We build machine tools, and a maker of electric-car structures wants a horizontal multi-spindle machining centre for battery trays, long profiles and structural castings in aluminium.
Its present single-spindle machines stand still while parts are loaded.

1. We will build 15 a year. Works cost should stay under €700,000 each.
2. Parts are up to 3,000 mm long and fit within a 1,000 mm circle in cross-section. With its fixture, a part weighs up to 2,500 kg. Its centre of mass lies up to 200 mm above the fixture's mounting face.
3. Two spindles must work independently on one part, down to 1,000 mm apart. Together they must cover 3,000 mm along, 800 mm across and 550 mm deep.
4. The top, both long sides and holes that lean toward the ends are cut in one clamping.
5. Each spindle needs 25 kW, 40 N m and 15,000 rpm. It takes the customer's HSK-A63 tools, up to 300 mm long and 7 kg, and changes at least 25 of them automatically.
6. Linear axes move at 50 m/min or more and position within 0.03 mm.
7. The spindles may wait 15 s at most for the next part. Parts are loaded from the front, onto a face no higher than 1,100 mm. Fixtures change without hand tools.
8. Cutting is near-dry. Chips must leave by themselves at one end, into a tray whose rim is 200 mm above the floor.
9. The bay is 6.7 m wide, 6.2 m deep and 3.5 m high, with doors shut and everything moving. The mass limit is 26 t. Anchoring is allowed.
10. The supply is 400 V three-phase, 110 kW. Plant water and shop air are available.
11. Our enclosure supplier provides the front guard and way covers; leave fixing points. Put emergency stops at the loading side and in any space a person can enter.
12. We cut, weld, turn and mill plate and small weldments. None of our mills takes the main frames of a machine this size.

---

**Bringing in the next three-metre part**

1. *Exchange by a drum on a lengthwise axis.* A shuttle that slides parts endwise needs three 3,000 mm places: 9 m in a 6.7 m bay. A turntable with two parts back to back sweeps a radius of √(1,500² + 1,000²) = 1,803 mm, while the working face lies only 1,000 mm from its centre. Each spindle would need 800 mm more stroke. A drum turns the parts about their length and avoids both.

2. *Drum geometry.* Each part rides on a long frame, the bridge, which turns about its own axis A. The A axes lie 620 mm from the drum's axis W, so two 1,000 mm parts centred on them leave 240 mm between their swings, and the bridges' own corners about 135 mm, for a dividing wall. The line through them stands at 45°. This puts the working place high and inward, and the loading face at 947 mm.

3. *Drum drive.* The worst case is one full bridge and one empty: 2,500 × 9.81 × 0.62 = 15.2 kN m. A 3,000 N m gearbox and a 266:40 gear give 19.95 kN m before losses. A turns back as W turns, so parts stay upright and their height adds no moment.

4. *Locks at both ends.* At rest the arm is 438 mm with the bridge level and 678 mm with the part turned toward the spindles, so up to 16.6 kN m remains. At the far end a hydraulic wedge seats on the rim's teeth. At the near end a tapered bolt enters a hardened bush. A 220 × 16 tube carries torque to the near end during the change.

5. *Bridge and A drive.* The mounting face lies 40 mm above A, so the moment is 2,500 × 9.81 × 0.24 = 5.9 kN m. Two 1,200 N m gearboxes on a 64:17 mesh give 9.0 kN m before losses. Their pinions are braced against each other, which removes play. An 8 kN m ring clamp holds the angle, but two cuts of 1.6 kN, 600 mm from A, bring the load to 5.9 + 1.9 = 7.8 kN m. That leaves hardly any margin, so the drives must hold too. Two tapered bearings locate the far end; a toroidal bearing lets the near end grow and lean. Eight hydraulic zero-point clamps take the fixture.

**Two spindles that can come close**

6. *Two mirrored columns on one pair of rails.* A twin head on one column cannot cut different features independently. From its spindle, a column reaches 790 mm outward and 400 mm inward. Two columns of the same hand would stay at least 1,190 mm apart, which fails the brief. Mirrored, they close to 856 mm.

7. *X axis.* One magnet track serves both columns, so the second adds a coil and a reading head, but no second track. Screws would need two long lines under both columns. Each coil gives 6 kN, 15.5 kN peak. A column with few tools is estimated at 2,190 kg. If the two meet at 1.5 m/s each with their motors off, ½ × 1,095 × 3² = 4.9 kJ, just inside the 5 kJ shock absorber. With 29 tools of 7 kg on each it would be about 5.4 kJ, so the control keeps the closing speed to 2.8 m/s: ½ × 1,190 × 2.8² = 4.7 kJ. A column must be weighed before that speed is set.

8. *Y and Z axes.* At 3,000 rpm, a 20 mm lead gives 60 m/min. For Y, 70 N m gives 2π × 70 / 0.02 × 0.9 = 19.8 kN. Saddle and ram weigh an estimated 1,040 kg, or 10.2 kN, so no counterweight is needed. Two 12 kN rail clamps back up the motor brake. Z needs no lifting force; its 25 N m motor gives 7 kN.

9. *Swivelling head, B.* Holes that lean toward the ends need a tilt that A cannot give. A 500 N m torque motor turns the head without gears, between a bearing below and one above. At 40 N m, a 50 mm cutter pushes with 1.6 kN. With a 200 mm tool, the 1,000 N m clamp holds 1,000 / 0.585 = 1.7 kN.

10. *Spindle.* A built-in motor gives 30 kW, 50 N m and 18,000 rpm without a belt. A hybrid bearing pair locates the shaft in front, and a roller bearing lets it grow to the rear.

**True seats on frames no mill takes**

11. *Welded frames with poured seats.* Castings would need patterns and outside milling, which 15 machines a year and the cost aim do not favour. Bed, columns and bridges are welded and stress-relieved. Their precision seats are then poured in 4 mm of steel-filled epoxy against lapped masters. The smaller ram is milled after welding.

12. *Shared pieces.* One saddle plate serves either column, one servo type drives W and both A axes, and bearings of one bore and outside diameter carry A and W. This serves the cost aim.

**Tools in, chips out**

13. *Tool change behind the work.* Each column carries a 29-place disc. A gripper on a belt axis swings a tool down and brings it forward to the drawn-back spindle. The tip of a 300 mm tool then stays 678 mm from the working A axis, outside the 500 mm swing.

14. *Chips.* The rear slope falls at 58° into a sunken spiral conveyor. The front floor must stay low so that bridges can pass, and falls only 2.7°, so 16 air jets sweep it. The outlet's lowest edge is 240 mm above the floor.

15. *Supply and lines.* The cabinet stands at the back, with a partition between electrical and fluid units. The columns' lines cross the walkway overhead and loop to each column; the drum's run low along the walkway's ends and through the bed. Those of the A drives pass through the hollow far trunnion, which turns only half a turn and back.

**Making**

- Bed, S235, and columns, mainly S355: laser- or flame-cut plate, bent skins, welded.
- Saddles, S355: flame-cut, drilled, ground on both faces.
- Ram, S355: welded and stress-relieved, then pads and jaw seats milled.
- Bridges, S355: cut plate, welded into box beams.
- Spindle shaft and driven A pins, 42CrMo4; bearing sleeves, C45: turned, with ground seats.
- Gears: A gears and pinions in 42CrMo4, hobbed and hardened; the C45 drum rim is flame-cut and hobbed.
- Light covers, DC01: laser-cut or sawn from cold-formed sections, since no die pays at this volume.
- Bought: guides, screws, motors, gearboxes, bearings, clamps, scales and controls.

**Assembly and service**

1. Set the bed on 17 anchored foot plates and level it; pour its seats; fit rails, track and conveyor.
2. Build heads, rams and saddles on the bench, fit them to the columns, and run the columns on from one end.
3. Set the far drum stand, drive, wheel and lock, then wall, bridges, yoke and near stand.
4. Add the portal, service frame and lines.
5. Six kinds of dowelled joint are screwed tight, reamed as one and marked as pairs.
6. Load tools from the walkway. Its door stops the drives, because the magazines travel there. It can shut behind whoever loads, so the panel's switch lets go of its only key at off, which locks the drives off, and whoever loads takes the key inside.

**Check against the brief**

1. Volume: suits cut and welded work. Cost: not costed; decisions 11 and 12 serve it, but pieces, bought units and hours must be priced against the €700,000 before release.
2. Part size: missed for parts that are both wide and deep. The fixture must keep the part within 600 mm of A, clear of the wall and its tube. A part 800 mm wide cannot sink between the beams, so it may rise only √(600² − 400²) − 40 = 407 mm above the mounting face, not 550 mm; the A axes must stand further apart and further from the spindles, as such a part would swing √(400² + 590²) = 713 mm, past the 678 mm that the tool change leaves. Drum, drive, bed and envelope must be worked out anew. Mass and moments: met if the bridge stays level during a change. The bed's floor then passes about 400 mm below A: nothing may hang lower, and a bridge on edge would strike it.
3. Spacing: met, 856 mm. Coverage: met. The axes span 3,460 × 915 × 630 mm; at full depth the bridge's end cheeks keep the spindles within about 1,510 mm of the middle, which still gives the 3,000 mm.
4. Top: met, A turns it by 90° to face the spindles. Long sides: missed on narrow parts. With the bridge level, the head stops in front of it, and a 300 mm tool ends about 100 mm short of the A axis, so the sides of parts narrower than about 200 mm may be out of reach. These need angle heads among the tools and a stop for them on the spindle nose; their mass, reach and room in the magazine must be worked out. Leaning holes: missed near the part's ends. The head has its full ±90° only from 320 mm of forward travel. Tilted 45° inward, a 200 mm tool reaches 1,316 mm from the middle, not the part's end at 1,500 mm. There an angle head must drill them, with B tilted outward.
5. Power, torque and speed: met by rating, 30 kW, 50 N m and 18,000 rpm against 25, 40 and 15,000. Tools: met, 29 places, 8 kg, if the angle heads take up no more than four of them. Greased bearings run at 18,000 × 90 = 1.62 million mm/min; their life is to be tested.
6. Speed: met, 90 m/min in X, 60 in Y and Z. Accuracy: to be tested; each linear axis reads a scale directly, and the two columns share the one in X.
7. Wait: to be timed. The drum's half turn takes 180 / 36 = 5 s at full speed, and the locks 2 × 35 / 50 = 1.4 s; the rams' retreat and return, and the bridge's turns to and from level, come on top. Loading height: met, 947 mm against 1,100. Fixture change: met by the hydraulic clamps. The dividing wall overhangs the rear of a 1,000 mm part's place by about 200 mm, and after every second change the torque tube does so by about 420 mm. Wide parts must therefore come in from the front, not straight down.
8. Chips: outlet height met, 240 mm over a 200 mm rim; clearing to be tested. Near-dry cutting: met, a minimum-quantity lubrication unit feeds both heads.
9. Envelope: to be checked with the larger drum, which needs more of the 6.2 m depth; the model takes about 6.05 × 5.6 × 3.10 m, with handles, panel and drum swing but without the supplier's guard. Mass: to be added up again with that drum; the model weighs about 23 t without the guard and way covers.
10. Supply: 400 V met; 110 kW not shown. The spindles alone give 2 × 30 = 60 kW, and the line module would pass 120 kW. Losses, axes, chiller and hydraulics must be added up, and the control must cap the total.
11. Fixing points: met, threads in the front posts for the guard and bars on the columns' toes for the way cover between them. Stops: met, on the panel, both drum stands and in the walkway. The machine must not run without its guard and covers.
12. Shop limits: met for the frames by the poured seats; stress relief, gear cutting, hardening and grinding must be bought in.

Weak spots I accept:
- One gripper per spindle must put the old tool away before it fetches the next.
- A full bridge sags about 5 × 24,500 × 3,410³ / (384 × 210,000 × 94 × 10⁶) = 0.6 mm, which is measured with each kind of loaded fixture, at each working angle of A, and compensated in the control.
- With a 300 mm tool, the B clamp holds only 1.46 kN. At full torque the B motor must hold too: 1,500 / 0.685 = 2.19 kN.
- Some dowel holes, such as those of the drum stands and A drive plates, are reamed piece by piece and may need hand fitting.

The model that follows has neither the larger drum nor the angle heads with their stop. Its release waits for both, and for the costing.

design.py (build123d, millimetres) builds the pieces and their assembly, and ends with product, the parts list, where each made piece names the folder of its shop programs. Part 1 of 7:

FILE: design.py
"""Twin-spindle horizontal machining centre with a two-bridge drum changer.

+x runs from the columns to the loading side (machine Z), +y along the bridges (machine X), z is up (machine Y).
Plates are drawn flat from z = 0, sections and turned pieces along z; flat(), across() and along() stand them in place.
"""

import functools
import math

from build123d import *


# ---------------------------------------------------------------- Shop standards
YEARLY = 15
CLEAR = {3: 3.4, 5: 5.5, 6: 6.6, 8: 9, 10: 11, 12: 13.5, 16: 17.5, 20: 22}  # ISO 273 clearance holes
PITCH = {3: 0.5, 5: 0.8, 6: 1, 8: 1.25, 10: 1.5, 12: 1.75, 16: 2, 20: 2.5}
CAP = {3: (5.5, 2.5), 5: (8.5, 4), 6: (10, 5), 8: (13, 6), 10: (16, 8), 12: (18, 10), 16: (24, 14), 20: (30, 17)}  # ISO 4762 head, key
FULL_THREAD = {(12, 70): 70}  # cap screws that are bought threaded up to the head, and their grams
GRIND = 0.5  # taken off each ground face of a stock plate or bar
FIT, LOOSE_FIT = 0.04, 0.12  # a spigot is this much under its bore; a large one, or one in a milled seat
TIGHT, SHRINK = 0.02, 0.04  # interference of a small bearing; of a large one, a rotor or a gear
SPINDLE_FIT = (0.006, 0.004)  # the rear spindle bearing's interference on the shaft; the front pair's play, and the roller bearing's grip, in the housing
FRONT_FIT = 0.014  # the front pair's interference on the shaft: its rings grow at top speed
BREAK = 0.8  # lead-in chamfer
REAMED = {d: d - TIGHT for d in (5, 10, 12, 20)}  # holes for ISO 2338 dowel pins
RESIN, SHOULDER = 4, (8, 5)  # a seat of epoxy, poured against a lapped master; width and height of its datum shoulder
SHEET, THIN, THREADED = 3, 2, 6  # covers, light covers, and walls that take a thread
TOOLING = 9  # holes by which a plate is screwed to the mill's table
HOB_CORNER = 0.2  # of the module
S235, S355, C45, CRMO = "mild steel S235", "structural steel S355", "steel C45", "alloy steel 42CrMo4"
DC01, ALUMINIUM = "steel DC01", "aluminium 6061-T6"
WHITE, LIGHT, GREY, DARK, BLACK = "#f6f6f6 paint", "#d4d4d4 paint", "#8a8a8a paint", "#6c6c6c paint", "#242424 paint"
CUT = Mode.SUBTRACT
UP, DOWN, FRONT, REAR, FAR, NEAR = (0, 0, 1), (0, 0, -1), (1, 0, 0), (-1, 0, 0), (0, 1, 0), (0, -1, 0)
PIECES, MAKERS = {}, {}


def grid(us, vs):
    return [(u, v) for u in us for v in vs]


def row(start, pitch, count):
    return [start + k * pitch for k in range(count)]


def polar(r, degrees, centre=(0, 0)):
    return (centre[0] + r * math.cos(math.radians(degrees)), centre[1] + r * math.sin(math.radians(degrees)))


def ring(pcd, count, centre=(0, 0), start=None):
    """A bolt circle that straddles the centre lines."""
    return [polar(pcd / 2, a, centre) for a in row(180 / count if start is None else start, 360 / count, count)]


def moved(points, du, dv):
    return [(u + du, v + dv) for u, v in points]


def turned(points, degrees):
    c, s = polar(1, degrees)
    return [(u * c - v * s, u * s + v * c) for u, v in points]


def flat(z, x=0, y=0):
    """A plate drawn in x, y lies on this height; a section stands up from it."""
    return Pos(x, y, z)


def across(y, x=0, z=0):
    """A plate drawn in x, z, or a section, runs from this y toward the near end."""
    return Pos(x, y, z) * Location(Plane.XZ)


def along(x, y=0, z=0):
    """A plate drawn in y, z, or a section, runs from this x toward the front."""
    return Pos(x, y, z) * Location(Plane.YZ)


def inboard(y, x=0, z=0):
    """A piece stands on a face that looks toward the far end, with its own y upward."""
    return Location(Plane((x, y, z), x_dir=REAR, z_dir=FAR))


def lying(y, x=0, z=0):
    """The same, with its own y toward the front."""
    return Location(Plane((x, y, z), x_dir=UP, z_dir=FAR))


def rearward(x, y=0, z=0):
    """A piece stands on a face that looks to the rear, with its own y upward."""
    return Location(Plane((x, y, z), x_dir=NEAR, z_dir=REAR))


def facing(way, points):
    """Places on a face that looks this way."""
    return [Location(Plane(point, z_dir=way)) for point in points]


def level(points, z):
    return [(u, v, z) for u, v in points]


OVER = Rot(180, 0, 0)


# ---------------------------------------------------------------- Sketch features
def rect(u0, u1, v0, v1, r=0, mode=Mode.ADD):
    with Locations(((u0 + u1) / 2, (v0 + v1) / 2)):
        if r:
            RectangleRounded(abs(u1 - u0), abs(v1 - v0), r, mode=mode)
        else:
            Rectangle(abs(u1 - u0), abs(v1 - v0), mode=mode)


def window(u0, u1, v0, v1, r=10):
    rect(u0, u1, v0, v1, r, CUT)


def slot(u, v, width, height):
    with Locations((u, v)):
        SlotOverall(max(width, height), min(width, height), rotation=90 * (height > width), mode=CUT)


def outline(*points, r=0, mode=Mode.ADD):
    area = sum(a[0] * b[1] - a[1] * b[0] for a, b in zip(points, points[1:] + points[:1]))
    face = Face(Wire.make_polygon(points if area > 0 else points[::-1]))
    add(face.fillet_2d(r, face.vertices()) if r else face, mode=mode)


def disc(d, at=(0, 0), mode=Mode.ADD):
    with Locations(at):
        Circle(d / 2, mode=mode)


def holes(points, d):
    """Through holes; one of a thread's major diameter is tapped."""
    with Locations(*points):
        Circle(d / 2, mode=CUT)


def sector(r0, r1, start, end, mode=Mode.ADD):
    arcs = [Edge.make_three_point_arc(*(polar(r, a) for a in angles)) for r, angles in ((r1, (start, (start + end) / 2, end)), (r0, (end, (start + end) / 2, start)))]
    add(Face(Wire([arcs[0], Edge.make_line(arcs[0] @ 1, arcs[1] @ 0), arcs[1], Edge.make_line(arcs[1] @ 1, arcs[0] @ 0)])), mode=mode)


def hollow_section(w, h, wall):
    RectangleRounded(w, h, 2 * wall)
    RectangleRounded(w - 2 * wall, h - 2 * wall, wall, mode=CUT)


def channel_section(w, h, wall):
    rect(-w / 2, w / 2, 0, h)
    rect(wall - w / 2, w / 2 - wall, wall, h, mode=CUT)


def angle_section(w, h, wall):
    outline((0, 0), (w, 0), (w, wall), (wall, wall), (wall, h), (0, h))


def folded(points, t, r):
    """The section of a bent sheet: points run along one face, the metal lies to their left, r is the inside radius."""
    corners = [Vector(p) for p in points]
    ways = [(b - a).normalized() for a, b in zip(corners, corners[1:])]
    left = [Vector(-w.Y, w.X) for w in ways]
    edges, ends = [], []
    for side in (0, t):
        at = first = corners[0] + left[0] * side
        for k in range(1, len(ways)):
            turn = math.atan2(ways[k - 1].cross(ways[k]).Z, ways[k - 1].dot(ways[k]))
            reach = r + t if turn > 0 else -r
            centre = corners[k] - ways[k - 1] * abs(reach * math.tan(turn / 2)) + left[k - 1] * reach
            arc = [centre + n * (side - reach) for n in (left[k - 1], (left[k - 1] + left[k]).normalized(), left[k])]
            edges += [Edge.make_line(at, arc[0]), Edge.make_three_point_arc(*arc)]
            at = arc[2]
        last = corners[-1] + left[-1] * side
        edges.append(Edge.make_line(at, last))
        ends.append((first, last))
    add(Face(Wire.combine(edges + [Edge.make_line(a, b) for a, b in zip(*ends)])[0]))


def stepped(outer, inner=(), edge=BREAK):
    """Half section of a turned piece from steps (d, from z, to z); d may be a pair for a cone. Outside corners are chamfered."""
    def side(steps):
        return [(r / 2, z) for d, z0, z1 in steps for r, z in zip(d if isinstance(d, tuple) else (d, d), (z0, z1))]

    points = side(outer) + side(inner or [(0, outer[0][1], outer[-1][2])])[::-1]
    points = [Vector(p) for p, before in zip(points, points[-1:] + points) if p != before]
    corners = []
    for a, b, c in zip(points[-1:] + points, points, points[1:] + points[:1]):
        u, v = (b - a).normalized(), (c - b).normalized()
        sharp = edge and b.X > 0 and u.cross(v).Z > 0.9 and min((b - a).length, (c - b).length) > 2 * edge
        corners += [b - u * edge, b + v * edge] if sharp else [b]
    outline(*((p.X, p.Y) for p in corners))


def spur_teeth(module, teeth, backlash):
    """A 20 degree involute gear with a tooth on +x, and the root that the hob's rounded corner leaves."""
    pitch, pressure, corner = module * teeth / 2, math.radians(20), HOB_CORNER * module
    base, tip, deep = pitch * math.cos(pressure), pitch + module, 1.25 * module - corner
    land = math.pi * module / 4 + backlash / 2 - deep * math.tan(pressure) - corner / math.cos(pressure)
    involute = lambda a: math.tan(a) - a

    def root(degrees):
        roll, (u, v) = deep / math.tan(math.radians(degrees)), polar(corner, degrees)
        return math.hypot(roll + u, pitch - deep - v), math.pi / teeth - math.atan2(roll + u, pitch - deep - v) + (roll - land) / pitch

    flank = [root(a) for a in ((90, 55, 20) if teeth > 100 else (90, 65, 45, 31, 20))]
    radii = [flank[-1][0] + (tip - flank[-1][0]) * f for f in ((0.5, 1) if teeth > 100 else (0.08, 0.25, 0.6, 1))]
    flank += [(r, (math.pi * module / 2 - backlash) / (2 * pitch) + involute(pressure) - involute(math.acos(base / r))) for r in radii]
    edges = []
    for a in row(0, 360 / teeth, teeth):
        before, after, following = ([polar(r, centre + way * math.degrees(half)) for r, half in flank] for centre, way in ((a, -1), (a, 1), (a + 360 / teeth, -1)))
        edges += [Edge.make_three_point_arc(*side[k:k + 3]) for side in (before, after) for k in range(0, len(flank) - 1, 2)]
        edges += [Edge.make_line(before[-1], after[-1]), Edge.make_line(after[0], following[0])]
    face = Face(Wire.combine(edges)[0])
    add(face if face.normal_at().Z > 0 else -face)


# ---------------------------------------------------------------- Solid features
def block(x0, x1, y0, y1, z0, z1, mode=Mode.ADD):
    with Locations(((x0 + x1) / 2, (y0 + y1) / 2, (z0 + z1) / 2)):
        Box(abs(x1 - x0), abs(y1 - y0), abs(z1 - z0), mode=mode)


def rod(d, z0, z1, at=(0, 0), mode=Mode.ADD):
    with Locations((*at, (z0 + z1) / 2)):
        Cylinder(d / 2, abs(z1 - z0), mode=mode)


def boss(places, d, height):
    with Locations(*places):
        Cylinder(d / 2, height, align=(Align.CENTER, Align.CENTER, Align.MIN))


def drilled(places, d, depth):
    with Locations(*places):
        Cylinder(d / 2, depth, align=(Align.CENTER, Align.CENTER, Align.MAX), mode=CUT)


def tapped(places, size, depth):
    """Blind threads, with the tap drill three pitches deeper."""
    drilled(places, size, depth)
    drilled(places, round(size - PITCH[size] + 0.01, 1), depth + 3 * PITCH[size])


def counterbored(places, size, depth, sunk=None):
    drilled(places, CLEAR[size], depth)
    drilled(places, CAP[size][0] + 2, sunk or size + 1)


# ---------------------------------------------------------------- Parts list
def piece_name(function):
    return function.__name__.removeprefix("make_").replace("_", " ").capitalize()


def listed(function, entry):
    name = piece_name(function)
    PIECES[name], MAKERS[name] = entry, functools.cache(function)
    return MAKERS[name]


def made(material, finish="steel"):
    return lambda function: listed(function, {"folder": function.__name__.removeprefix("make_"), "material": material, "finish": finish})


def bought(what, finish, kg, threads=(), material="steel", **more):
    entry = {"bought": what, "finish": finish, "material": material, "grams": round(kg * 1000), **more}
    return lambda function: listed(function, {**entry, "threads": list(threads)} if threads else entry)


def poured(seat, kg):
    return bought(f"steel-filled epoxy replication resin for {seat}", "#55565a plastic", kg, material="resin")


def threads(size, way, points, depth, male=False, pitch=None):
    """The threads of a bought unit, which start at points on a face that looks this way."""
    return [{"male": male, "d": size, "pitch": pitch or PITCH[size], "from": list(p), "to": list(Vector(p) - Vector(way) * depth)} for p in points]


@functools.cache
def make_screw(size, length, button):
    """ISO 4762 cap screw, or the low head of ISO 7380."""
    head, key = (1.75 * size, size - 2) if button else CAP[size]
    height = 0.55 * size if button else size
    with BuildPart() as part:
        with BuildSketch(Plane.XZ):
            outline((0, -length), (size / 2, -length), (size / 2, 0), (head / 2, 0), (head / 2, height), (0, height))
        revolve(axis=Axis.Z)
        with BuildSketch(Plane.XY.offset(height)):
            RegularPolygon(key / 2, 6, major_radius=False)
        extrude(amount=-0.55 * height, mode=CUT)
    return part.part


@functools.cache
def make_dowel(d, length):
    """ISO 2338 dowel pin."""
    with BuildPart() as part:
        with BuildSketch(Plane.XZ):
            stepped([(d, 0, length)], edge=1)
        revolve(axis=Axis.Z)
    return part.part


def bearing_ring(d, outside, width, inner):
    """One ring of a rolling bearing; the inner ring carries the rolling elements, drawn as a band that runs in the outer ring's track."""
    wall, near, far = outside - d, 0.25 * width, 0.75 * width
    land, track = outside - 0.3 * wall, outside - 0.15 * wall
    with BuildPart() as part:
        with BuildSketch(Plane.XZ):
            if inner:
                stepped([(d + 0.3 * wall, 0, near), (track - 0.1, near, far), (d + 0.3 * wall, far, width)], [(d, 0, width)], 0)
            else:
                stepped([(outside, 0, width)], [(land, 0, near - 0.04), (track, near - 0.04, far + 0.04), (land, far + 0.04, width)], 0)
        revolve(axis=Axis.Z)
    return part.part


def plain_ring(d, outside, width):
    with BuildPart() as part:
        with BuildSketch(Plane.XZ):
            stepped([(outside, 0, width)], [(d, 0, width)], 0)
        revolve(axis=Axis.Z)
    return part.part


def slit_hub(size, reach, seat, z, z0, z1):
    """The slit of a clamping hub on its +x side, and the screw hole across it."""
    block(0, 50, -1, 1, z0, z1, CUT)
    drilled(facing(FAR, [(reach, 50, z)]), CAP[size][0] + 1, 50 - seat)
    drilled(facing(FAR, [(reach, 50, z)]), CLEAR[size], 50)
    drilled(facing(FAR, [(reach, 0, z)]), size, 50)


def lock_nut(d, outside, width):
    """DIN 981 slotted nut."""
    with BuildPart() as part:
        with BuildSketch():
            disc(outside)
            disc(d, mode=CUT)
            with PolarLocations(outside / 2, 4):
                Rectangle(outside / 15, outside / 12, mode=CUT)
        extrude(amount=width)
    return part.part


def plain_plate(u0, u1, v0, v1, t):
    with BuildPart() as part:
        with BuildSketch():
            rect(u0, u1, v0, v1)
        extrude(amount=t)
    return part.part


def plain_section(w, h, wall, length):
    with BuildPart() as part:
        with BuildSketch():
            hollow_section(w, h, wall)
        extrude(amount=length)
    return part.part


def dams(points, screw, z=0):
    """Square foam dams keep the resin out of the screw holes, and leave these openings."""
    with Locations(*level(points, z + RESIN / 2)):
        Box(CLEAR[screw], CLEAR[screw], RESIN, mode=CUT)


def resin_seat(width, length, points, screw, datum=False):
    """It lies under z = 0; the shoulder runs along its +x side."""
    with BuildPart() as part:
        block(-width / 2, width / 2, -length / 2, length / 2, -RESIN, 0)
        if datum:
            block(width / 2, width / 2 + SHOULDER[0], -length / 2, length / 2, -RESIN, SHOULDER[1])
        dams(points, screw, -RESIN)
    return part.part


# ---------------------------------------------------------------- Main sizes
Y_TRAVEL, Z_TRAVEL, B_SWING = 915, 630, 90
Z_BACK = 200  # how far a ram draws back behind its working travel, so that tools are changed clear of the work
X_END, X_CLOSEST = 1730, 856  # a spindle's furthest place from the middle of the bed; the least distance of the spindles
X_TRAVEL = 2 * X_END - X_CLOSEST
SPINDLE_Y, SPINDLE_Z = (855, X_END), 2245
W_AXIS, DRUM_R, DRUM_ANGLE = (2325, 1345), 620, 135  # x, z; from W to each A; direction of the working bridge
BED_W, BED_HALF, BED_Z, BED_TOP, WALL = 2550, 2600, 100, 740, 20
BED_IN, BED_FRONT, BED_FLOOR = BED_HALF - WALL, BED_W - WALL, BED_Z + WALL

# ---------------------------------------------------------------- Guides, scales and buffers, shared by X, Y and Z
RAIL_W, RAIL_H, GUIDE_H, RAIL_PITCH, RAIL_SEAT = 45, 38, 60, 105, 21  # size 45 roller guide
BLOCK_L, BLOCK_FLANGE, BLOCK_HOLES = 188, 15, grid((-50, 50), (-40, 40))
SCALE_W, SCALE_H, READER_H, READER_HOLES = 20, 32, 65.5, grid((0,), (-20, 20))  # each head runs 1.5 above its scale
SCALE_FLOAT = 6
BUFFER_D, BUFFER_H, WIPER_T = 40, 70, 12


def rail_holes(length):
    count = int((length - 40) / RAIL_PITCH) + 1
    return grid((0,), row(-(count - 1) * RAIL_PITCH / 2, RAIL_PITCH, count))


def scale_holes(length):
    count = length // 800 + 2
    return grid((0,), row(30 - length / 2, (length - 60) / (count - 1), count))


def rail_section(play=0.0, mode=Mode.ADD):
    half = [(RAIL_W / 2, 0), (RAIL_W / 2, 11), (16, 17), (16, 21), (RAIL_W / 2, 27), (RAIL_W / 2, 32), (17, RAIL_H)]
    half = [(u + play, v + play * (v == RAIL_H)) for u, v in half]
    outline(*half, *((-u, v) for u, v in half[::-1]), mode=mode)


def rail(length):
    with BuildPart() as part:
        with BuildSketch(Plane.XZ):
            rail_section()
        extrude(amount=length / 2, both=True)
        counterbored(facing(UP, level(rail_holes(length), RAIL_H)), 12, RAIL_H, RAIL_H - RAIL_SEAT)
    return part.part


def carriage(length):
    with BuildPart() as part:
        with BuildSketch(Plane.XZ):
            rect(-40, 40, 8, GUIDE_H)
            rail_section(0.05, CUT)
        extrude(amount=length / 2, both=True)
        block(-60, 60, -60, 60, GUIDE_H - BLOCK_FLANGE, GUIDE_H)
        drilled(facing(UP, level(BLOCK_HOLES, GUIDE_H)), CLEAR[10], BLOCK_FLANGE)
    return part.part


def linear_scale(length):
    """A round hole at the middle fixes it; the other screws stand in slots, lightly tightened, with thread lock."""
    slots, sunk = scale_holes(length), 12
    fixed = slots.pop(len(slots) // 2)
    with BuildPart() as part:
        block(-SCALE_W / 2, SCALE_W / 2, -length / 2, length / 2, 0, SCALE_H)
        counterbored(facing(UP, level([fixed], SCALE_H)), 6, SCALE_H, sunk)
        for width, depth in ((CLEAR[6], SCALE_H), (CAP[6][0] + 2, sunk)):
            with BuildSketch(Plane.XY.offset(SCALE_H)):
                with Locations(*slots):
                    SlotOverall(width + SCALE_FLOAT, width, rotation=90)
            extrude(amount=-depth, mode=CUT)
    return part.part


SEALED_BLOCK = "flanged roller guide block size 45, preloaded, with extra end wipers and side seals"


@bought("flanged roller guide block size 45, preloaded", "steel", 3.4)
def make_guide_block():
    return carriage(BLOCK_L)


@bought(SEALED_BLOCK, "steel", 3.4)
def make_sealed_block():
    return carriage(BLOCK_L)


@bought(SEALED_BLOCK, "red plastic", 0.2, material="PA6")
def make_block_wiper():
    with BuildPart() as part:
        with BuildSketch(Plane.XZ):
            rect(-60, 60, 8, GUIDE_H - 4)
            rail_section(0.2, CUT)
        extrude(amount=BLOCK_L / 2 + WIPER_T, both=True)
        block(-40, 40, -BLOCK_L / 2, BLOCK_L / 2, 0, GUIDE_H, CUT)
        block(-60, 60, 8 - BLOCK_L / 2, BLOCK_L / 2 - 8, 24, GUIDE_H, CUT)
        for way in (-1, 1):
            block(way * 41.5, way * 60, 8 - BLOCK_L / 2, BLOCK_L / 2 - 8, 0, GUIDE_H, CUT)
    return part.part


@bought("rail clamp size 45, spring-applied, pneumatic release, 12 kN", "steel", 3.2)
def make_rail_clamp():
    return carriage(120)


@bought("absolute reading head, 5 V, with M12 plug", "dark grey paint", 0.25, threads(6, UP, level(READER_HOLES, READER_H), 16), "aluminium")
def make_reading_head():
    with BuildPart() as part:
        block(-SCALE_W / 2, SCALE_W / 2, -35, 35, 0, READER_H)
        drilled(facing(UP, level(READER_HOLES, READER_H)), 6, 16)
    return part.part


@bought("polyurethane end buffer 40 x 70 with M10 stud", "#3c3c3c plastic", 0.15, threads(10, UP, [(0, 0, 0)], 15, True), "TPU")
def make_end_buffer():
    with BuildPart() as part:
        rod(BUFFER_D, 0, BUFFER_H)
        rod(10, -15, 0)
    return part.part


# ---------------------------------------------------------------- Bed
FLOOR_L = 2 * BED_IN / 3
GUIDE_BOX, DECK_TOP, LEDGE_TOP, TROUGH_TOP = 900, 700, 660, 320
LEDGE_T, LEDGE_W, TROUGH_T, TROUGH_FRONT, TROUGH_HALF = 12, 210, 8, 2370, 1995
AUGER, AUGER_HOLE, AUGER_TUBE, AUGER_MOTOR = (1400, 310), 140, 50, (80, 75)  # the gearmotor stands off its output by a spur stage
SPIRAL_D, SPIRAL_T, AUGER_PITCH, SPIRAL_TURNS, SPIRALS = 130, 20, 155, 6, 5
SPIRAL_L, STUB_LAP = SPIRAL_TURNS * AUGER_PITCH, 2 * AUGER_PITCH
CHANNEL_R, CHANNEL_T, TROUGH_SLOPE, CHANNEL_END = 67, 4, 58, 333  # the auger's channel is the lowest place: the slope runs into it at a tangent, the floor over its lip
SLOPE_FOOT, CHANNEL_LIP = polar(CHANNEL_R, 270 - TROUGH_SLOPE, AUGER), polar(CHANNEL_R + CHANNEL_T, CHANNEL_END, AUGER)
SLOPE_L = (LEDGE_TOP - LEDGE_T - SLOPE_FOOT[1]) / math.sin(math.radians(TROUGH_SLOPE))
SLOPE_TOP = polar(SLOPE_L, 180 - TROUGH_SLOPE, SLOPE_FOOT)
FLOOR_FALL = math.degrees(math.atan2(TROUGH_TOP - CHANNEL_LIP[1], TROUGH_FRONT - CHANNEL_LIP[0]))
TROUGH_FLOOR_W = math.dist(CHANNEL_LIP, (TROUGH_FRONT, TROUGH_TOP)) - TROUGH_T * math.tan(math.radians(FLOOR_FALL))
BLOW_D, BLOW_WALL, BLOW_JETS, BLOW_FEED, BLOW_INLET, BLOW_WAY = 16, 2, row(-1875, 250, 16), 1950, 8.5, (1150, 200)  # its air jets sweep the floor toward the auger
BLOW_PIPE = (BED_FRONT - BLOW_D / 2, TROUGH_TOP + BLOW_D / 2)
BULKHEAD_OUT, PEDESTAL_X, DRIVE_WALL_Y = TROUGH_HALF + WALL, 1575, 2300
RIB_Y = (450, 1300)
GUIDE_RIB_Y = sorted((*RIB_Y, 150, 880, 1620, 1950, 2280))  # closer under the X rails, between the feet and the cable ways
CHANNEL_L = TROUGH_HALF / 3  # the channel is rolled in short lengths, each welded on a rib or a bulkhead
END_FEET_X, END_FEET_Y, SIDE_FEET_X, SIDE_FEET_Y = (95, 850, 1690, 2440), 2520, (95, 1010, 2450), 1750
FOOT_T, FOOT_ANCHOR, JACK_SPINDLE = 40, 110, 34
POCKET_W, POCKET_Z = 120, (155, 335)
COVER_D, COVER_HOLE, COVER_HOLES = 130, 80, ring(108, 6)
REAR_COVERS = grid(SIDE_FEET_X[1:2], (-SIDE_FEET_Y, -990, 0, 990, SIDE_FEET_Y))
FRONT_COVERS = grid(SIDE_FEET_X[2:], (-SIDE_FEET_Y, 0, SIDE_FEET_Y))
HANGER_HOLES, AUGER_START, AUGER_LENGTH, AUGER_PIN = grid((-82, 82), (20,)), -2575, 5300, 40
AUGER_HOLES = [HANGER_HOLES[0], (20, -82), *(polar(100, angle, AUGER_MOTOR) for angle in (20, 160, 340))]
PLUGS, PLUG_D, TROUGH_NOZZLE = grid((240, BED_W - 240), (250,)), 55, (50, TROUGH_HALF / 2)  # the nozzle: down the slope, and from the middle
SPIRAL_START, HANGER_GAP = 530, 103  # the spiral runs out through the far wall, and the chips drop between it and the hanger
AUGER_TUBE_L = SPIRAL_START + STUB_LAP
AUGER_GLAND, BED_WAY, SHELF_WAY, DECK_WAY = (1555, 600), (2080, 560), (1300, 2080), (578, 2545)  # cable ways
X_RAILS, X_RAIL_L, X_SEAT_T = (190, 770), 5040, 35  # each rail is a matched pair of lengths, butted in the middle
RAIL_Z = DECK_TOP + X_SEAT_T + RESIN
TRACK_X, TRACK_W, TRACK_L, TRACK_T, TRACK_BED_T = 480, 344, 4600, 20, 15
TRACK_HOLES = grid((-160, 160), row(-2240, 640, 8))
X_SCALE, X_SCALE_L = 855, 3900
STOP_X, STOP_FOOT, STOP_AXIS, STOP_TIP, STOP_HOLES = 70, (116, 190, 15), 50, 145, grid((-46, 46), (-45, 45))  # shock absorbers; the tip is measured from the middle of the foot
DOG, STOP_KEY_W, STOP_THREADS = (80, 70, 60), 30, grid((-46, 46), (-70, 85))  # a dog passes over the bed's end wall
STOP_Y = X_END + DOG[1] / 2 + STOP_TIP
POST_X, POST_Y, POST_SIZE = 1010, 2455, (200, 250, 10)
POST_FOOT, POST_BOLTS = (910, 1160, 2270, BED_IN), [(1135, 2370), (1135, 2540), (950, 2297), (1070, 2297)]
REAR_POST_SIZE, REAR_FOOT, REAR_BOLTS = (200, 60, THREADED), (0, 300, 2540), grid((230, 272), (2560,))
TIE_Y, TIE_HOLES = 1100, grid((-50, 50), (420,))
STAND_Y, STAND_BOLTS = (2070, 2350), grid((-160, 160), (110, 185))  # near and far
STAND_DOWELS, STAND_WAY = grid((-50, 50), (185,)), (0, 120)
PEDESTAL_HOLES = grid((1650, 2075), (-2545, -2045)) + grid((2495,), (-2545, -2440, -2335)) + [(1755, -2085), (1850, -2400), (2035, -2480)]
GEAR_PLATE_TURN, GEAR_PLATE_BOLTS = -42, [(-160, -995), (0, -995), (160, -995), (0, -860)]
GEAR_PLATE_DOWELS = [(-50, -995), (240, -1000)]
W_MODULE, W_TEETH = 6, (266, 40)
W_TOOTH = 360 / W_TEETH[0]
LOCK_TURN = 81 * W_TOOTH  # from the working bridge to the far lock
LOCK_ANGLE = DRUM_ANGLE + LOCK_TURN
SWEEP_D = 1620  # room for the A drives as the drum turns


def pocket(u):
    window(u - POCKET_W / 2, u + POCKET_W / 2, *POCKET_Z, r=8)


@made(S235, LIGHT)
def make_bed_floor_middle():
    with BuildPart() as part:
        with BuildSketch():
            rect(WALL, BED_FRONT, -FLOOR_L / 2, FLOOR_L / 2)
            holes(grid(SIDE_FEET_X, (0,)), CLEAR[20])
            holes([(SIDE_FEET_X[1] + JACK_SPINDLE, 0)], WALL + 0.5)
        extrude(amount=WALL)
    return part.part


@made(S235, LIGHT)
def make_bed_floor_end():
    with BuildPart() as part:
        with BuildSketch():
            rect(WALL, BED_FRONT, FLOOR_L / 2, BED_IN)
            holes(grid(SIDE_FEET_X, (SIDE_FEET_Y,)) + grid(END_FEET_X, (END_FEET_Y,)), CLEAR[20])
            holes([(SIDE_FEET_X[1] + JACK_SPINDLE, SIDE_FEET_Y)], WALL + 0.5)
        extrude(amount=WALL)
    return part.part


@made(S235, LIGHT)
def make_bed_end_wall():
    with BuildPart() as part:
        with BuildSketch():
            rect(0, BED_W, BED_Z, BED_TOP)
            for x in (END_FEET_X[0], END_FEET_X[1] + 25, END_FEET_X[2] + 10):
                pocket(x)
            for x in (120, BED_W - 120):
                slot(x, 485, 80, 120)
            holes(PLUGS, PLUG_D)
            holes([AUGER], AUGER_HOLE)
            holes(moved(AUGER_HOLES + HANGER_HOLES[1:], *AUGER), 10)
            holes([AUGER_GLAND], 18)
        extrude(amount=WALL)
    return part.part


@bought("rubber blanking plug for a 55 hole", "#d4d4d4 rubber", 0.015, material="rubber NBR")
def make_wall_plug():
    with BuildPart() as part:
        rod(PLUG_D + 6, 0, 2)
        rod(PLUG_D + 1, -12, 0)
        rod(PLUG_D - 7, -12, 0, mode=CUT)
    return part.part


@made(S235, LIGHT)
def make_bed_rear_wall():
    with BuildPart() as part:
        with BuildSketch():
            rect(0, BED_IN, BED_Z, DECK_TOP - WALL)
            for y in (0, SIDE_FEET_Y):
                pocket(y)
            holes(moved(TIE_HOLES, TIE_Y, 0), 12)
            holes([BED_WAY], 70)
        extrude(amount=WALL)
    return part.part


@made(S235, LIGHT)
def make_bed_guide_web():
    with BuildPart() as part:
        with BuildSketch():
            rect(0, BED_IN, BED_FLOOR, DECK_TOP - WALL)
            holes([BED_WAY], 70)
        extrude(amount=WALL)
    return part.part


@made(S235, LIGHT)
def make_bed_guide_rib():
    with BuildPart() as part:
        with BuildSketch():
            rect(WALL, GUIDE_BOX - WALL, BED_FLOOR, DECK_TOP - WALL)
            disc(260, (GUIDE_BOX / 2, 400), CUT)
            holes([(DECK_WAY[0], BED_WAY[1])], 40)
        extrude(amount=WALL)
    return part.part


@made(S235, LIGHT)
def make_bed_trough_rib():
    under, lip = TROUGH_TOP - TROUGH_T, LEDGE_TOP - LEDGE_T
    floor = [polar(TROUGH_T, FLOOR_FALL - 90, at) for at in (polar(TROUGH_FLOOR_W, FLOOR_FALL, CHANNEL_LIP), CHANNEL_LIP)]
    slope = [polar(TROUGH_T, 270 - TROUGH_SLOPE, at) for at in (SLOPE_FOOT, SLOPE_TOP)]
    with BuildPart() as part:
        with BuildSketch():
            outline((GUIDE_BOX, BED_FLOOR), (BED_FRONT, BED_FLOOR), (BED_FRONT, under), (TROUGH_FRONT + 1, under), *floor, *slope, (slope[1][0] - 5, lip), (GUIDE_BOX, lip))
            disc(2 * (CHANNEL_R + CHANNEL_T), AUGER, CUT)
            disc(180, (1070, 340), CUT)
        extrude(amount=WALL)
    return part.part


def bulkhead_outline():
    outline((GUIDE_BOX, BED_FLOOR), (BED_FRONT, BED_FLOOR), (BED_FRONT, BED_TOP - WALL), (PEDESTAL_X, BED_TOP - WALL), (PEDESTAL_X, LEDGE_TOP), (GUIDE_BOX, LEDGE_TOP))
    holes([AUGER], AUGER_HOLE)


@made(S235, LIGHT)
def make_near_bulkhead():
    with BuildPart() as part:
        with BuildSketch():
            bulkhead_outline()
        extrude(amount=WALL)
    return part.part


@made(S235, LIGHT)
def make_far_bulkhead():
    with BuildPart() as part:
        with BuildSketch():
            bulkhead_outline()
            rect(1450, 1800, LEDGE_TOP, 760)
            disc(SWEEP_D, W_AXIS, CUT)
            holes([BLOW_WAY], 22)
            holes(moved(turned(GEAR_PLATE_BOLTS, GEAR_PLATE_TURN), *W_AXIS), 20)
            holes(moved(turned(GEAR_PLATE_DOWELS, GEAR_PLATE_TURN), *W_AXIS), REAMED[12])
        extrude(amount=WALL)
    return part.part


def front_wall(*top):
    with BuildPart() as part:
        with BuildSketch():
            outline((0, BED_Z), (BED_IN, BED_Z), (BED_IN, BED_TOP), *top, (0, TROUGH_TOP))
            pocket(END_FEET_Y - 25)
            slot(2480, 485, 80, 120)
            slot(2550, 500, 24, 260)
        extrude(amount=WALL)
    return part.part


@made(S235, LIGHT)
def make_near_front_wall():
    return front_wall((TROUGH_HALF, BED_TOP), (TROUGH_HALF, 560), (1900, 520), (1900, TROUGH_TOP))


@made(S235, LIGHT)
def make_far_front_wall():
    return front_wall((DRIVE_WALL_Y, BED_TOP), (DRIVE_WALL_Y, 500), (TROUGH_HALF, 500), (TROUGH_HALF, TROUGH_TOP))


@made(S235, LIGHT)
def make_bed_deck():
    with BuildPart() as part:
        with BuildSketch():
            rect(0, GUIDE_BOX, 0, BED_IN)
            holes(moved(STOP_HOLES, STOP_X, STOP_Y), 12)
            holes([(X_SCALE, y) for _, y in scale_holes(X_SCALE_L) if y > 0], 6)
            holes([DECK_WAY], 30)
            for x, y in grid(X_RAILS, GUIDE_RIB_Y):  # it is welded to the ribs through these slots, which the rail seats cover
                slot(x, y - WALL / 2, 80, WALL)
        extrude(amount=WALL)
    return part.part


def trough_plate(start, angle):
    """A plate of the far half, whose upper face runs from this x, z toward the front, rising at this angle."""
    return Pos(start[0], 0, start[1]) * Rot(0, -angle, 0) * Pos(0, 0, -TROUGH_T)


@made(S235, LIGHT)
def make_chip_trough():
    with BuildPart() as part:
        with BuildSketch():
            rect(0, SLOPE_L, 0, TROUGH_HALF)
            holes([TROUGH_NOZZLE], 8)
        extrude(amount=TROUGH_T)
    return part.part


@made(S235, LIGHT)
def make_trough_floor():
    return plain_plate(0, TROUGH_FLOOR_W, 0, TROUGH_HALF, TROUGH_T)


@made(S235, DARK)
def make_blow_pipe():  # the bulkheads close its ends
    with BuildPart() as part:
        with BuildSketch():
            disc(BLOW_D)
            disc(BLOW_D - 2 * BLOW_WALL, mode=CUT)
        extrude(amount=TROUGH_HALF, both=True)
        drilled(facing(REAR, [(-BLOW_D / 2, 0, z) for z in BLOW_JETS]), 1.5, BLOW_D / 2)
        drilled(facing(NEAR, [(0, -BLOW_D / 2, -BLOW_FEED)]), BLOW_INLET, BLOW_D / 2)
    return part.part


@made(S235, LIGHT)
def make_auger_channel():
    with BuildPart() as part:
        with BuildSketch():
            sector(CHANNEL_R, CHANNEL_R + CHANNEL_T, 270 - TROUGH_SLOPE, CHANNEL_END)
        extrude(amount=CHANNEL_L)
    return part.part


def ledge(x0, x1, covers, t):
    with BuildPart() as part:
        with BuildSketch():
            rect(x0, x1, -TROUGH_HALF, TROUGH_HALF)
            holes(covers, COVER_HOLE)
            holes([hole for cover in covers for hole in moved(COVER_HOLES, *cover)], 6)
        extrude(amount=t)
    return part.part


@made(S235, LIGHT)
def make_rear_ledge():
    return ledge(GUIDE_BOX, GUIDE_BOX + LEDGE_W, REAR_COVERS, LEDGE_T)


@made(S235, LIGHT)
def make_front_ledge():
    with BuildPart() as part:
        add(ledge(TROUGH_FRONT, BED_FRONT, FRONT_COVERS, TROUGH_T))
        block(BED_FRONT - BLOW_D, BED_FRONT, BLOW_FEED - 7, BLOW_FEED + 7, 0, TROUGH_T, CUT)
    return part.part


@made(S235, LIGHT)
def make_bed_shelf():
    with BuildPart() as part:
        with BuildSketch():
            rect(GUIDE_BOX, PEDESTAL_X, BULKHEAD_OUT, BED_IN)
            holes([SHELF_WAY], 70)
        extrude(amount=LEDGE_T)
    return part.part


@made(S235, LIGHT)
def make_pedestal_side():
    with BuildPart() as part:
        with BuildSketch():
            rect(BULKHEAD_OUT, BED_IN, BED_FLOOR, BED_TOP - WALL)
            holes([BED_WAY], 70)
        extrude(amount=WALL)
    return part.part


@made(S235, LIGHT)
def make_drive_wall():
    return plain_plate(PEDESTAL_X + WALL, BED_FRONT, BED_FLOOR, BED_TOP - WALL, WALL)


@made(S235, LIGHT)
def make_near_lid():
    with BuildPart() as part:
        with BuildSketch():
            rect(PEDESTAL_X, BED_FRONT, -BED_IN, -TROUGH_HALF)
            holes([(W_AXIS[0] + x, -STAND_Y[0] - y) for x, y in STAND_BOLTS], 20)
            holes([(W_AXIS[0] + x, -STAND_Y[0] - y) for x, y in STAND_DOWELS], REAMED[12])
            holes([(W_AXIS[0] + STAND_WAY[0], -STAND_Y[0] - STAND_WAY[1])], 44)
            holes(PEDESTAL_HOLES, 6)
        extrude(amount=WALL)
    return part.part


@made(S235, LIGHT)
def make_far_lid():
    with BuildPart() as part:
        with BuildSketch():
            rect(PEDESTAL_X, BED_FRONT, DRIVE_WALL_Y, BED_IN)
            holes(moved(STAND_BOLTS, W_AXIS[0], STAND_Y[1]), 20)
            holes(moved(STAND_DOWELS, W_AXIS[0], STAND_Y[1]), REAMED[12])
        extrude(amount=WALL)
    return part.part


@made(DC01, WHITE)
def make_pedestal_cover():
    with BuildPart() as part:
        with BuildSketch():
            outline((1585, -2590), (BED_W - 3, -2590), (BED_W - 3, -2003), (1625, -2003), (1585, -2090), r=5)
            window(W_AXIS[0] - 202, W_AXIS[0] + 202, -STAND_Y[0] - 222, -STAND_Y[0] + 27, 8)  # for the near stand
            holes(PEDESTAL_HOLES, CLEAR[6])
        extrude(amount=SHEET)
    return part.part


@made(S235, LIGHT)
def make_chip_tube():
    return plain_ring(AUGER_HOLE, AUGER_HOLE + 10, BED_IN - BULKHEAD_OUT)


@made(S235, LIGHT)
def make_post_pad():
    with BuildPart() as part:
        with BuildSketch():
            rect(*POST_FOOT, r=10)
            holes(POST_BOLTS, 16)
        extrude(amount=BED_TOP - LEDGE_TOP)
    return part.part


@made(S235, LIGHT)
def make_rear_post_pad():
    with BuildPart() as part:
        block(*REAR_FOOT, BED_IN, 0, BED_TOP - DECK_TOP)
        drilled(facing(UP, level(REAR_BOLTS, BED_TOP - DECK_TOP)), 16, BED_TOP - DECK_TOP)
    return part.part


@made(S235, LIGHT)
def make_x_rail_seat():
    with BuildPart() as part:
        block(-50, 50, -X_RAIL_L / 2, X_RAIL_L / 2, 0, X_SEAT_T)
        drilled(facing(UP, level(rail_holes(X_RAIL_L), X_SEAT_T)), 12, X_SEAT_T)
    return part.part


@made(S235, LIGHT)
def make_magnet_bed():
    """Drilled and tapped on the welded, stress-relieved bed, through a template spotted from the track."""
    with BuildPart() as part:
        block(-200, 200, -TRACK_L / 2, TRACK_L / 2, 0, TRACK_BED_T)
        drilled(facing(UP, level(TRACK_HOLES, TRACK_BED_T)), 8, TRACK_BED_T)  # the drill's blind run-out in the deck is left out
    return part.part


@poured("an X rail", 2.2)
def make_x_rail_resin():
    return resin_seat(RAIL_W, X_RAIL_L, rail_holes(X_RAIL_L), 12, True)


@poured("the magnet track", 10.8)
def make_track_resin():
    return resin_seat(TRACK_W, TRACK_L, TRACK_HOLES, 8)


@poured("the X scale", 0.53)
def make_x_scale_resin():
    return resin_seat(SCALE_W, X_SCALE_L, scale_holes(X_SCALE_L), 6)


@made(DC01, WHITE)
def make_round_cover():
    with BuildPart() as part:
        with BuildSketch():
            disc(COVER_D)
            holes(COVER_HOLES, CLEAR[6])
        extrude(amount=SHEET)
    return part.part


@made(S235, WHITE)
def make_foot_plate():
    with BuildPart() as part:
        with BuildSketch():
            rect(-135, 150, -82, 82, 5)
            holes([(0, 0)], 20)
            holes([(FOOT_ANCHOR, 0)], 16)
        extrude(amount=FOOT_T)
    return part.part


@bought("levelling wedge mount 120 x 140 x 60, bolt-through, 60 kN", "#4a4540 paint", 5.5, material="cast iron")
def make_levelling_wedge():
    height = BED_Z - FOOT_T
    with BuildPart() as part:
        block(-60, 60, -70, 70, 0, 18)
        block(-45, 45, -78, 62, 18, height - 18)
        block(-60, 60, -70, 70, height - 18, height)
        boss(facing(NEAR, [(0, -78, height / 2)]), 22, 18)
        rod(24, 0, height, mode=CUT)
    return part.part


@bought("levelling jack 120 x 140 x 60, bolt-through, 60 kN, with an upright adjusting spindle", "#4a4540 paint", 6.5, material="cast iron")
def make_levelling_jack():  # under the middle of the bed, where a long socket reaches it through a round cover
    height = BED_Z - FOOT_T
    with BuildPart() as part:
        block(-60, 60, -70, 70, 0, height)
        rod(24, 0, height, mode=CUT)
        with BuildSketch(Plane.XY.offset(height)):
            with Locations((JACK_SPINDLE, 0)):
                RegularPolygon(8, 6, major_radius=False)
        extrude(amount=2 * WALL)
    return part.part


@bought("floor anchor cap M16", "zinc steel", 0.5, threads(16, UP, [(0, 0, 0)], 30, True))
def make_anchor_cap():
    with BuildPart() as part:
        rod(56, 0, 22)
        rod(16, -30, 0)
        with BuildSketch(Plane.XY.offset(22)):
            RegularPolygon(18, 6, major_radius=False)
        extrude(amount=22)
    return part.part


@bought("roller guide rail size 45 x 2520, with a ground butt joint", "steel", 25)
def make_x_rail():
    return rail(X_RAIL_L / 2)


@bought("linear motor magnet track 344 x 4600 with stainless cover", "#f0f0f0 paint", 210)
def make_magnet_track():
    with BuildPart() as part:
        block(-TRACK_W / 2, TRACK_W / 2, -TRACK_L / 2, TRACK_L / 2, 0, TRACK_T)
        counterbored(facing(UP, level(TRACK_HOLES, TRACK_T)), 8, TRACK_T, 10)
    return part.part


@bought("sealed absolute linear scale 3900", "aluminium", 6, material="aluminium")
def make_x_scale():
    return linear_scale(X_SCALE_L)


@bought("hydraulic safety shock absorber, stroke 40, 5 kJ, 150 kN, foot with plain and tapped holes", "red paint", 7.5, threads(12, DOWN, level(STOP_THREADS, 0), STOP_FOOT[2]))
def make_x_stop():
    w, length, t = STOP_FOOT
    with BuildPart() as part:
        block(-w / 2, w / 2, -length / 2, length / 2, 0, t)
        block(-25, 25, -length / 2, length / 2, 0, STOP_AXIS)
        boss(facing(NEAR, [(0, length / 2, STOP_AXIS)]), 70, length)
        boss(facing(NEAR, [(0, 0, STOP_AXIS)]), 40, STOP_TIP)
        drilled(facing(UP, level(STOP_HOLES, t)), CLEAR[12], t)
        drilled(facing(UP, level(STOP_THREADS, t)), 12, t)
    return part.part


@made(S235, LIGHT)
def make_stop_key():  # takes the shock absorber's thrust off its screws
    w, length, t = STOP_FOOT
    return plain_plate(-w / 2, w / 2, length / 2, length / 2 + STOP_KEY_W, t)

@made(S235, WHITE)
def make_auger_tube():  # one at each end of the spiral
    with BuildPart() as part:
        with BuildSketch():
            disc(AUGER_TUBE)
            disc(AUGER_TUBE - 10, mode=CUT)
        extrude(amount=AUGER_TUBE_L)
        drilled(facing(FRONT, [(AUGER_TUBE / 2, 0, AUGER_PIN)]), REAMED[12], AUGER_TUBE)
    return part.part


@bought("shaftless conveyor spiral 130 x 50, pitch 155, bar 40 x 20, section 930 long, S355", WHITE, 10.6, material=S355)
def make_auger_spiral():  # the bar is drawn in straights of 10 degrees
    section = [(AUGER_TUBE / 2 + 0.15, 0), (SPIRAL_D / 2, 0), (SPIRAL_D / 2, SPIRAL_T), (AUGER_TUBE / 2 + 0.15, SPIRAL_T)]
    stations = [[(*polar(r, angle), z + AUGER_PITCH * angle / 360) for r, z in section] for angle in range(0, 360 * SPIRAL_TURNS + 1, 10)]
    sides = [stations[0], stations[-1]]
    for (a, b, c, d), (e, f, g, h) in zip(stations, stations[1:]):
        sides += [(a, b, f), (a, f, e), (b, c, g, f), (d, c, g), (d, g, h), (a, d, h, e)]
    with BuildPart() as part:
        add(Solid(Shell([Face(Wire.make_polygon(corners)) for corners in sides])), clean=False)
    return part.part


AUGER_DRIVE = "bevel geared motor 400 V 0.37 kW 20 rpm, with offset spur output stage"


@bought(AUGER_DRIVE, WHITE, 24, material="aluminium")
def make_auger_gearmotor():
    x, y = AUGER_MOTOR
    with BuildPart() as part:
        with BuildSketch():
            disc(220, AUGER_MOTOR)
            disc(190)
        extrude(amount=12)
        rod(120, 12, 50, AUGER_MOTOR)
        rod(120, 12, 50)
        rod(70, 50, 100)
        with BuildSketch(Plane.XY.offset(50)):
            rect(x - 80, x + 80, y - 85, y + 105, 25)
        extrude(amount=120)
        rod(110, 170, 185, AUGER_MOTOR)
        rod(60, 185, 200, AUGER_MOTOR)
        for d, start, length in ((110, 105, 30), (150, 135, 195), (125, 330, 20)):
            boss(facing(FAR, [(x, y + start, 105)]), d, length)
        block(x + 60, x + 135, y + 190, y + 300, 55, 155)
        rod(40.1, 0, 90, mode=CUT)
        drilled(facing(UP, level(AUGER_HOLES, 12)), CLEAR[10], 12)
    return part.part


@bought(AUGER_DRIVE, "steel", 1.9)
def make_auger_drive_shaft():
    pin = BED_HALF + AUGER_START + AUGER_PIN
    with BuildPart() as part:
        rod(40, -20, 89.9)
        rod(39.7, -pin - 40, -20)
        drilled(facing(FRONT, [(20, 0, -pin)]), REAMED[12], 40)
    return part.part


@made("acetal (POM)", "white plastic")
def make_auger_hanger():
    with BuildPart() as part:
        with BuildSketch():
            outline((-100, 42), (-100, 0), (-25, -42), (25, -42), (100, 0), (100, 42), r=10)
            disc(AUGER_TUBE + 0.6, mode=CUT)
            holes(HANGER_HOLES, CLEAR[10])
        extrude(amount=20)
    return part.part


@bought("rubber tube plug 50 x 5", "black rubber", 0.02, material="rubber NBR")
def make_auger_plug():
    with BuildPart() as part:
        with BuildSketch(Plane.XZ):
            stepped([(AUGER_TUBE - 9, -15, 0), (AUGER_TUBE, 0, 4)], [(AUGER_TUBE - 16, -15, 0), (0, 0, 4)])
        revolve(axis=Axis.Z)
    return part.part


# ---------------------------------------------------------------- Portal
POST_TOP, BEAM_HALF, BEAM_Z, BEAM_SIZE, ROOF_Z = 2620, 2320, 2815, (200, 250, 8), 2995
CAP_BOLTS, BRACE_BAR_X, BRACE_BAR_Z = grid((960, 1060), (2400, 2520)), (840, 1040), (880, 2790)
BRACE_X, BRACE_Z, BRACE_T, BRACE_BOLTS_X, BRACE_BOLTS_Z = (150, 890), (805, 2755), 10, (175, 865), row(930, 340, 6)
REAR_POST_TOP, STRUT_Z = 2745, 2560
POST_SCREWS, BEAM_LIP, TROUGH_SCREWS = grid((POST_X + 70,), row(1050, 730, 3)), (20, 8), grid((500, 700), (BEAM_HALF - 25,))
PANEL_X, PANEL_Z, PANEL_W, PANEL_H, PANEL_D, PANEL_GAP, PANEL_T = 715, 1380, 600, 720, 180, 40, 5
PANEL_WAY = (PANEL_W / 2, -40, 40)  # for its cables
PANEL_BOLTS = grid((660,), (1180, 1500))
LOW_CHANNEL, HIGH_CHANNEL, ROOF_TROUGH_X = (100, 40, 4), (100, 50, 5), (420, 820)
CHAIN_X, CHAIN_SHELF_T, UPRIGHT_SIZE = 100, 6, (100, 100, THREADED)
CHAIN_SHELF_Z, CHAIN_SHELF_HALF, CHAIN_Z = 2585, 1880, (2638, 2888)  # the X chains lie in a trough under the rear channel
CHAIN_ANGLE = (110, REAR_POST_TOP - CHAIN_SHELF_Z, CHAIN_SHELF_T)
DUCT_SIZE, DUCT_X, DUCT_Y, DUCT_LEGS_X = (120, 120, 3), (-1090, -10), 2000, (-1090, -480)  # a cross beam takes each chain's cables over the walkway


def gable_top(x):
    return 2650 + 0.45 * (x - 250)


@made(S235, WHITE)
def make_front_post():
    foot, (_, depth, wall) = BED_TOP + WALL, POST_SIZE
    with BuildPart() as part:
        with BuildSketch():
            hollow_section(*POST_SIZE)
        extrude(amount=POST_TOP - foot)
        for way in (-1, 1):  # threads for the guard, on either face, so that one post serves both ends
            drilled(facing((0, way, 0), [(x - POST_X, way * depth / 2, z - foot) for x, z in POST_SCREWS]), 6, wall)
    return part.part


@made(S235, WHITE)
def make_post_foot():
    with BuildPart() as part:
        with BuildSketch():
            rect(*POST_FOOT[:3], BED_HALF, 10)
            holes(POST_BOLTS, CLEAR[16])
            disc(80, (POST_X, POST_Y), CUT)
        extrude(amount=WALL)
    return part.part


def cap_plate(y0, d):
    with BuildPart() as part:
        with BuildSketch():
            rect(POST_FOOT[0], 1130, y0, BED_IN, 10)
            holes(CAP_BOLTS, d)
        extrude(amount=WALL)
    return part.part


@made(S235, WHITE)
def make_post_cap():
    return cap_plate(BEAM_HALF, 16)


@made(S235, WHITE)
def make_beam_seat():
    return cap_plate(BEAM_HALF + WALL, CLEAR[16])


@made(S235, WHITE)
def make_brace_bar():
    with BuildPart() as part:
        with BuildSketch():
            rect(*BRACE_BAR_X, *BRACE_BAR_Z, 5)
            holes(grid(BRACE_BOLTS_X[1:], BRACE_BOLTS_Z), 12)
            holes(grid((985,), row(925, 415, 5)) + grid((905, 940), (2125, 2225)) + grid((925, 985, 1015), (2645, 2720)), 8)
        extrude(amount=WALL)
    return part.part


@made(S235, WHITE)
def make_rear_post():
    w, h, wall = REAR_POST_SIZE
    with BuildPart() as part:
        with BuildSketch():
            hollow_section(w, h, wall)
        extrude(amount=REAR_POST_TOP - BED_TOP - WALL)
        drilled(facing(FAR, [(BRACE_BOLTS_X[0] - w / 2, h / 2, z - BED_TOP - WALL) for z in BRACE_BOLTS_Z]), 12, h)
    return part.part


@made(S235, WHITE)
def make_rear_post_foot():
    with BuildPart() as part:
        with BuildSketch():
            rect(*REAR_FOOT, BED_HALF)
            holes(REAR_BOLTS, CLEAR[16])
            holes([(100, 2570)], 14)
        extrude(amount=WALL)
    return part.part


@made(S235, WHITE)
def make_top_beam():
    w, h, wall = BEAM_SIZE
    with BuildPart() as part:
        with BuildSketch():
            hollow_section(w, h, wall)
        extrude(amount=2 * BEAM_HALF)
        drilled(facing(FRONT, [(w / 2, v, BEAM_HALF + y) for v, y in grid(row(-70, 24, 4), (-1965, -1925, 1925, 1965))]), 8, wall)
        drilled(facing(FAR, [(w / 2 - 30, h / 2, BEAM_HALF + y) for y in row(-2200, 440, 11)]), 8, wall)
    return part.part


@made(S235, WHITE)
def make_beam_lip():
    return plain_plate(0, BEAM_LIP[0], -BEAM_HALF, BEAM_HALF, BEAM_LIP[1])


@made(S235, WHITE)
def make_gable():
    seat = POST_TOP + WALL
    with BuildPart() as part:
        with BuildSketch():
            outline((90, 2420), (905, 2420), (905, seat), (1110, seat), (1110, 2940), (950, gable_top(950)), (250, gable_top(250)), (90, 2650))
            holes([(500, 2620)], 110)
        extrude(amount=WALL)
    return part.part


@made(S235, WHITE)
def make_gable_strut():
    return plain_section(*UPRIGHT_SIZE, REAR_FOOT[2] - BEAM_HALF - WALL)


@made(S235, WHITE)
def make_roof_gusset():
    with BuildPart() as part:
        with BuildSketch():
            outline((420, gable_top(420)), (905, gable_top(905)), (905, 2985), (420, 2985))
            holes([(545, 2895)], 110)
        extrude(amount=10)
    return part.part


@made(S235, WHITE)
def make_gusset_flange():
    with BuildPart() as part:
        with BuildSketch():
            rect(380, 950, BEAM_HALF - 100, BEAM_HALF + WALL)
            holes(TROUGH_SCREWS, 10)
        extrude(amount=10)
    return part.part


def channel(size, length, lifting_holes=()):
    with BuildPart() as part:
        with BuildSketch():
            channel_section(*size)
        extrude(amount=length)
        if lifting_holes:
            drilled(facing(NEAR, [(0, 0, z) for z in lifting_holes]), 50, size[2])
    return part.part


@made(S235, WHITE)
def make_roof_channel():
    return channel(LOW_CHANNEL, 2 * BEAM_HALF)


@made(S235, WHITE)
def make_chain_channel():
    return channel(HIGH_CHANNEL, 2 * BEAM_HALF, (100, 1100, 2 * BEAM_HALF - 1100, 2 * BEAM_HALF - 100))


@made(S235, WHITE)
def make_rear_channel():
    return channel(LOW_CHANNEL, 2 * BED_IN)


@made(S235, WHITE)
def make_chain_shelf():
    with BuildPart() as part:
        with BuildSketch():
            angle_section(*CHAIN_ANGLE)
        extrude(amount=CHAIN_SHELF_HALF, both=True)
    return part.part


@made(S235, WHITE)
def make_chain_trough_floor():  # the channels on both sides carry it
    with BuildPart() as part:
        with BuildSketch():
            rect(*ROOF_TROUGH_X, -BEAM_HALF, BEAM_HALF)
            holes([(x, way * y) for x, y in TROUGH_SCREWS for way in (-1, 1)], CLEAR[10])
        extrude(amount=CHAIN_SHELF_T)
    return part.part


@made(S235, WHITE)
def make_cross_brace():
    (x0, x1), (z0, z1) = BRACE_X, BRACE_Z
    mid, waist, half = (x0 + x1) / 2, (z0 + z1) / 2, 445
    with BuildPart() as part:
        with BuildSketch():
            outline((x0, z0), (x0 + 50, z0), (mid, z0 + 437), (x1 - 50, z0), (x1, z0), (x1, z1), (x1 - 50, z1), (mid, z1 - 437), (x0 + 50, z1), (x0, z1), r=12)
            outline((mid, waist + 365), (mid - 275, waist), (mid, waist - 365), (mid + 275, waist), r=12, mode=CUT)
            for way, z in ((-1, waist + half), (1, waist + half), (-1, waist - half)):
                outline((mid + way * 65, z), (mid + way * 265, z + 275), (mid + way * 265, z - 275), r=12, mode=CUT)
            holes(grid(BRACE_BOLTS_X, BRACE_BOLTS_Z), CLEAR[12])
            holes(PANEL_BOLTS, CLEAR[10])
            holes([(DECK_WAY[0], PANEL_Z - 40)], 30)
        extrude(amount=BRACE_T)
    return part.part


# ---------------------------------------------------------------- Operator panel
SCREEN_W, SCREEN_H, SCREEN_V = 485, 465, 68
SCREEN_HOLES = moved(grid((-228, 228), (-218, 218)), 0, SCREEN_V)
STOP_BUTTON, HANDLE_V = (-175, -95), (-255, 255)
PANEL_FITTINGS = {"Key switch": (-185, -265), "Service socket": (165, -265)}


def panel_outline():
    rect(-PANEL_W / 2, PANEL_W / 2, -PANEL_H / 2, PANEL_H / 2, 28)


def panel_shell():
    w, h = PANEL_W / 2, PANEL_H / 2
    with BuildSketch() as section:
        folded([(0, -h), (w, -h), (w, h), (0, h)], SHEET, 25)
    extrude(section.sketch, amount=PANEL_D - SHEET - PANEL_T, dir=UP)


@made(DC01, WHITE)
def make_panel_hinge_shell():
    with BuildPart() as part:
        panel_shell()
        drilled(facing(FRONT, [PANEL_WAY]), MAINS_HOLE, SHEET)
    return part.part


@made(DC01, WHITE)
def make_panel_handle_shell():
    with BuildPart() as part:
        panel_shell()
        drilled(facing(FRONT, [(PANEL_W / 2, v, 70) for v in HANDLE_V]), CLEAR[6], SHEET)
    return part.part


@made(S235, WHITE)
def make_panel_front():
    with BuildPart() as part:
        with BuildSketch():
            panel_outline()
            window(-215, 215, SCREEN_V - 205, SCREEN_V + 205, 5)
            holes(SCREEN_HOLES, 6)
            holes(PANEL_FITTINGS.values(), 22.5)
        extrude(amount=PANEL_T)
    return part.part


@made(DC01, WHITE)
def make_panel_back():
    with BuildPart() as part:
        with BuildSketch():
            panel_outline()
        extrude(amount=SHEET)
    return part.part


@made(S235, WHITE)
def make_panel_bracket():
    with BuildPart() as part:
        block(620, 700, 1130, 1550, 0, PANEL_GAP)
        drilled(facing(UP, level(PANEL_BOLTS, PANEL_GAP)), 10, PANEL_GAP)
    return part.part


CONTROL = "CNC operator panel 24 V 60 W with 19 inch screen, keys and two-channel emergency stop"


@bought(CONTROL, "black plastic", 7, threads(22, UP, [(*STOP_BUTTON, 8)], 20, pitch=1.5), "ABS V0")
def make_control_unit():
    with BuildPart() as part:
        block(-SCREEN_W / 2, SCREEN_W / 2, SCREEN_V - SCREEN_H / 2, SCREEN_V + SCREEN_H / 2, 0, 8)
        block(-212, 212, SCREEN_V - 202, SCREEN_V + 202, -70, 0)
        boss(facing(UP, level(grid((120,), (-120, -70)), 8)), 32, 14)
        boss(facing(UP, [(185, -105, 8)]), 62, 18)
        counterbored(facing(UP, level(SCREEN_HOLES, 8)), 6, 8, 2)
        rod(22, -12, 8, STOP_BUTTON, CUT)
    return part.part


@bought("cover glass 430 x 295, self-adhesive", "#343c48 plastic", 0.6, material="glass")
def make_control_screen():
    return plain_plate(-215, 215, -20, 275, 1.5)
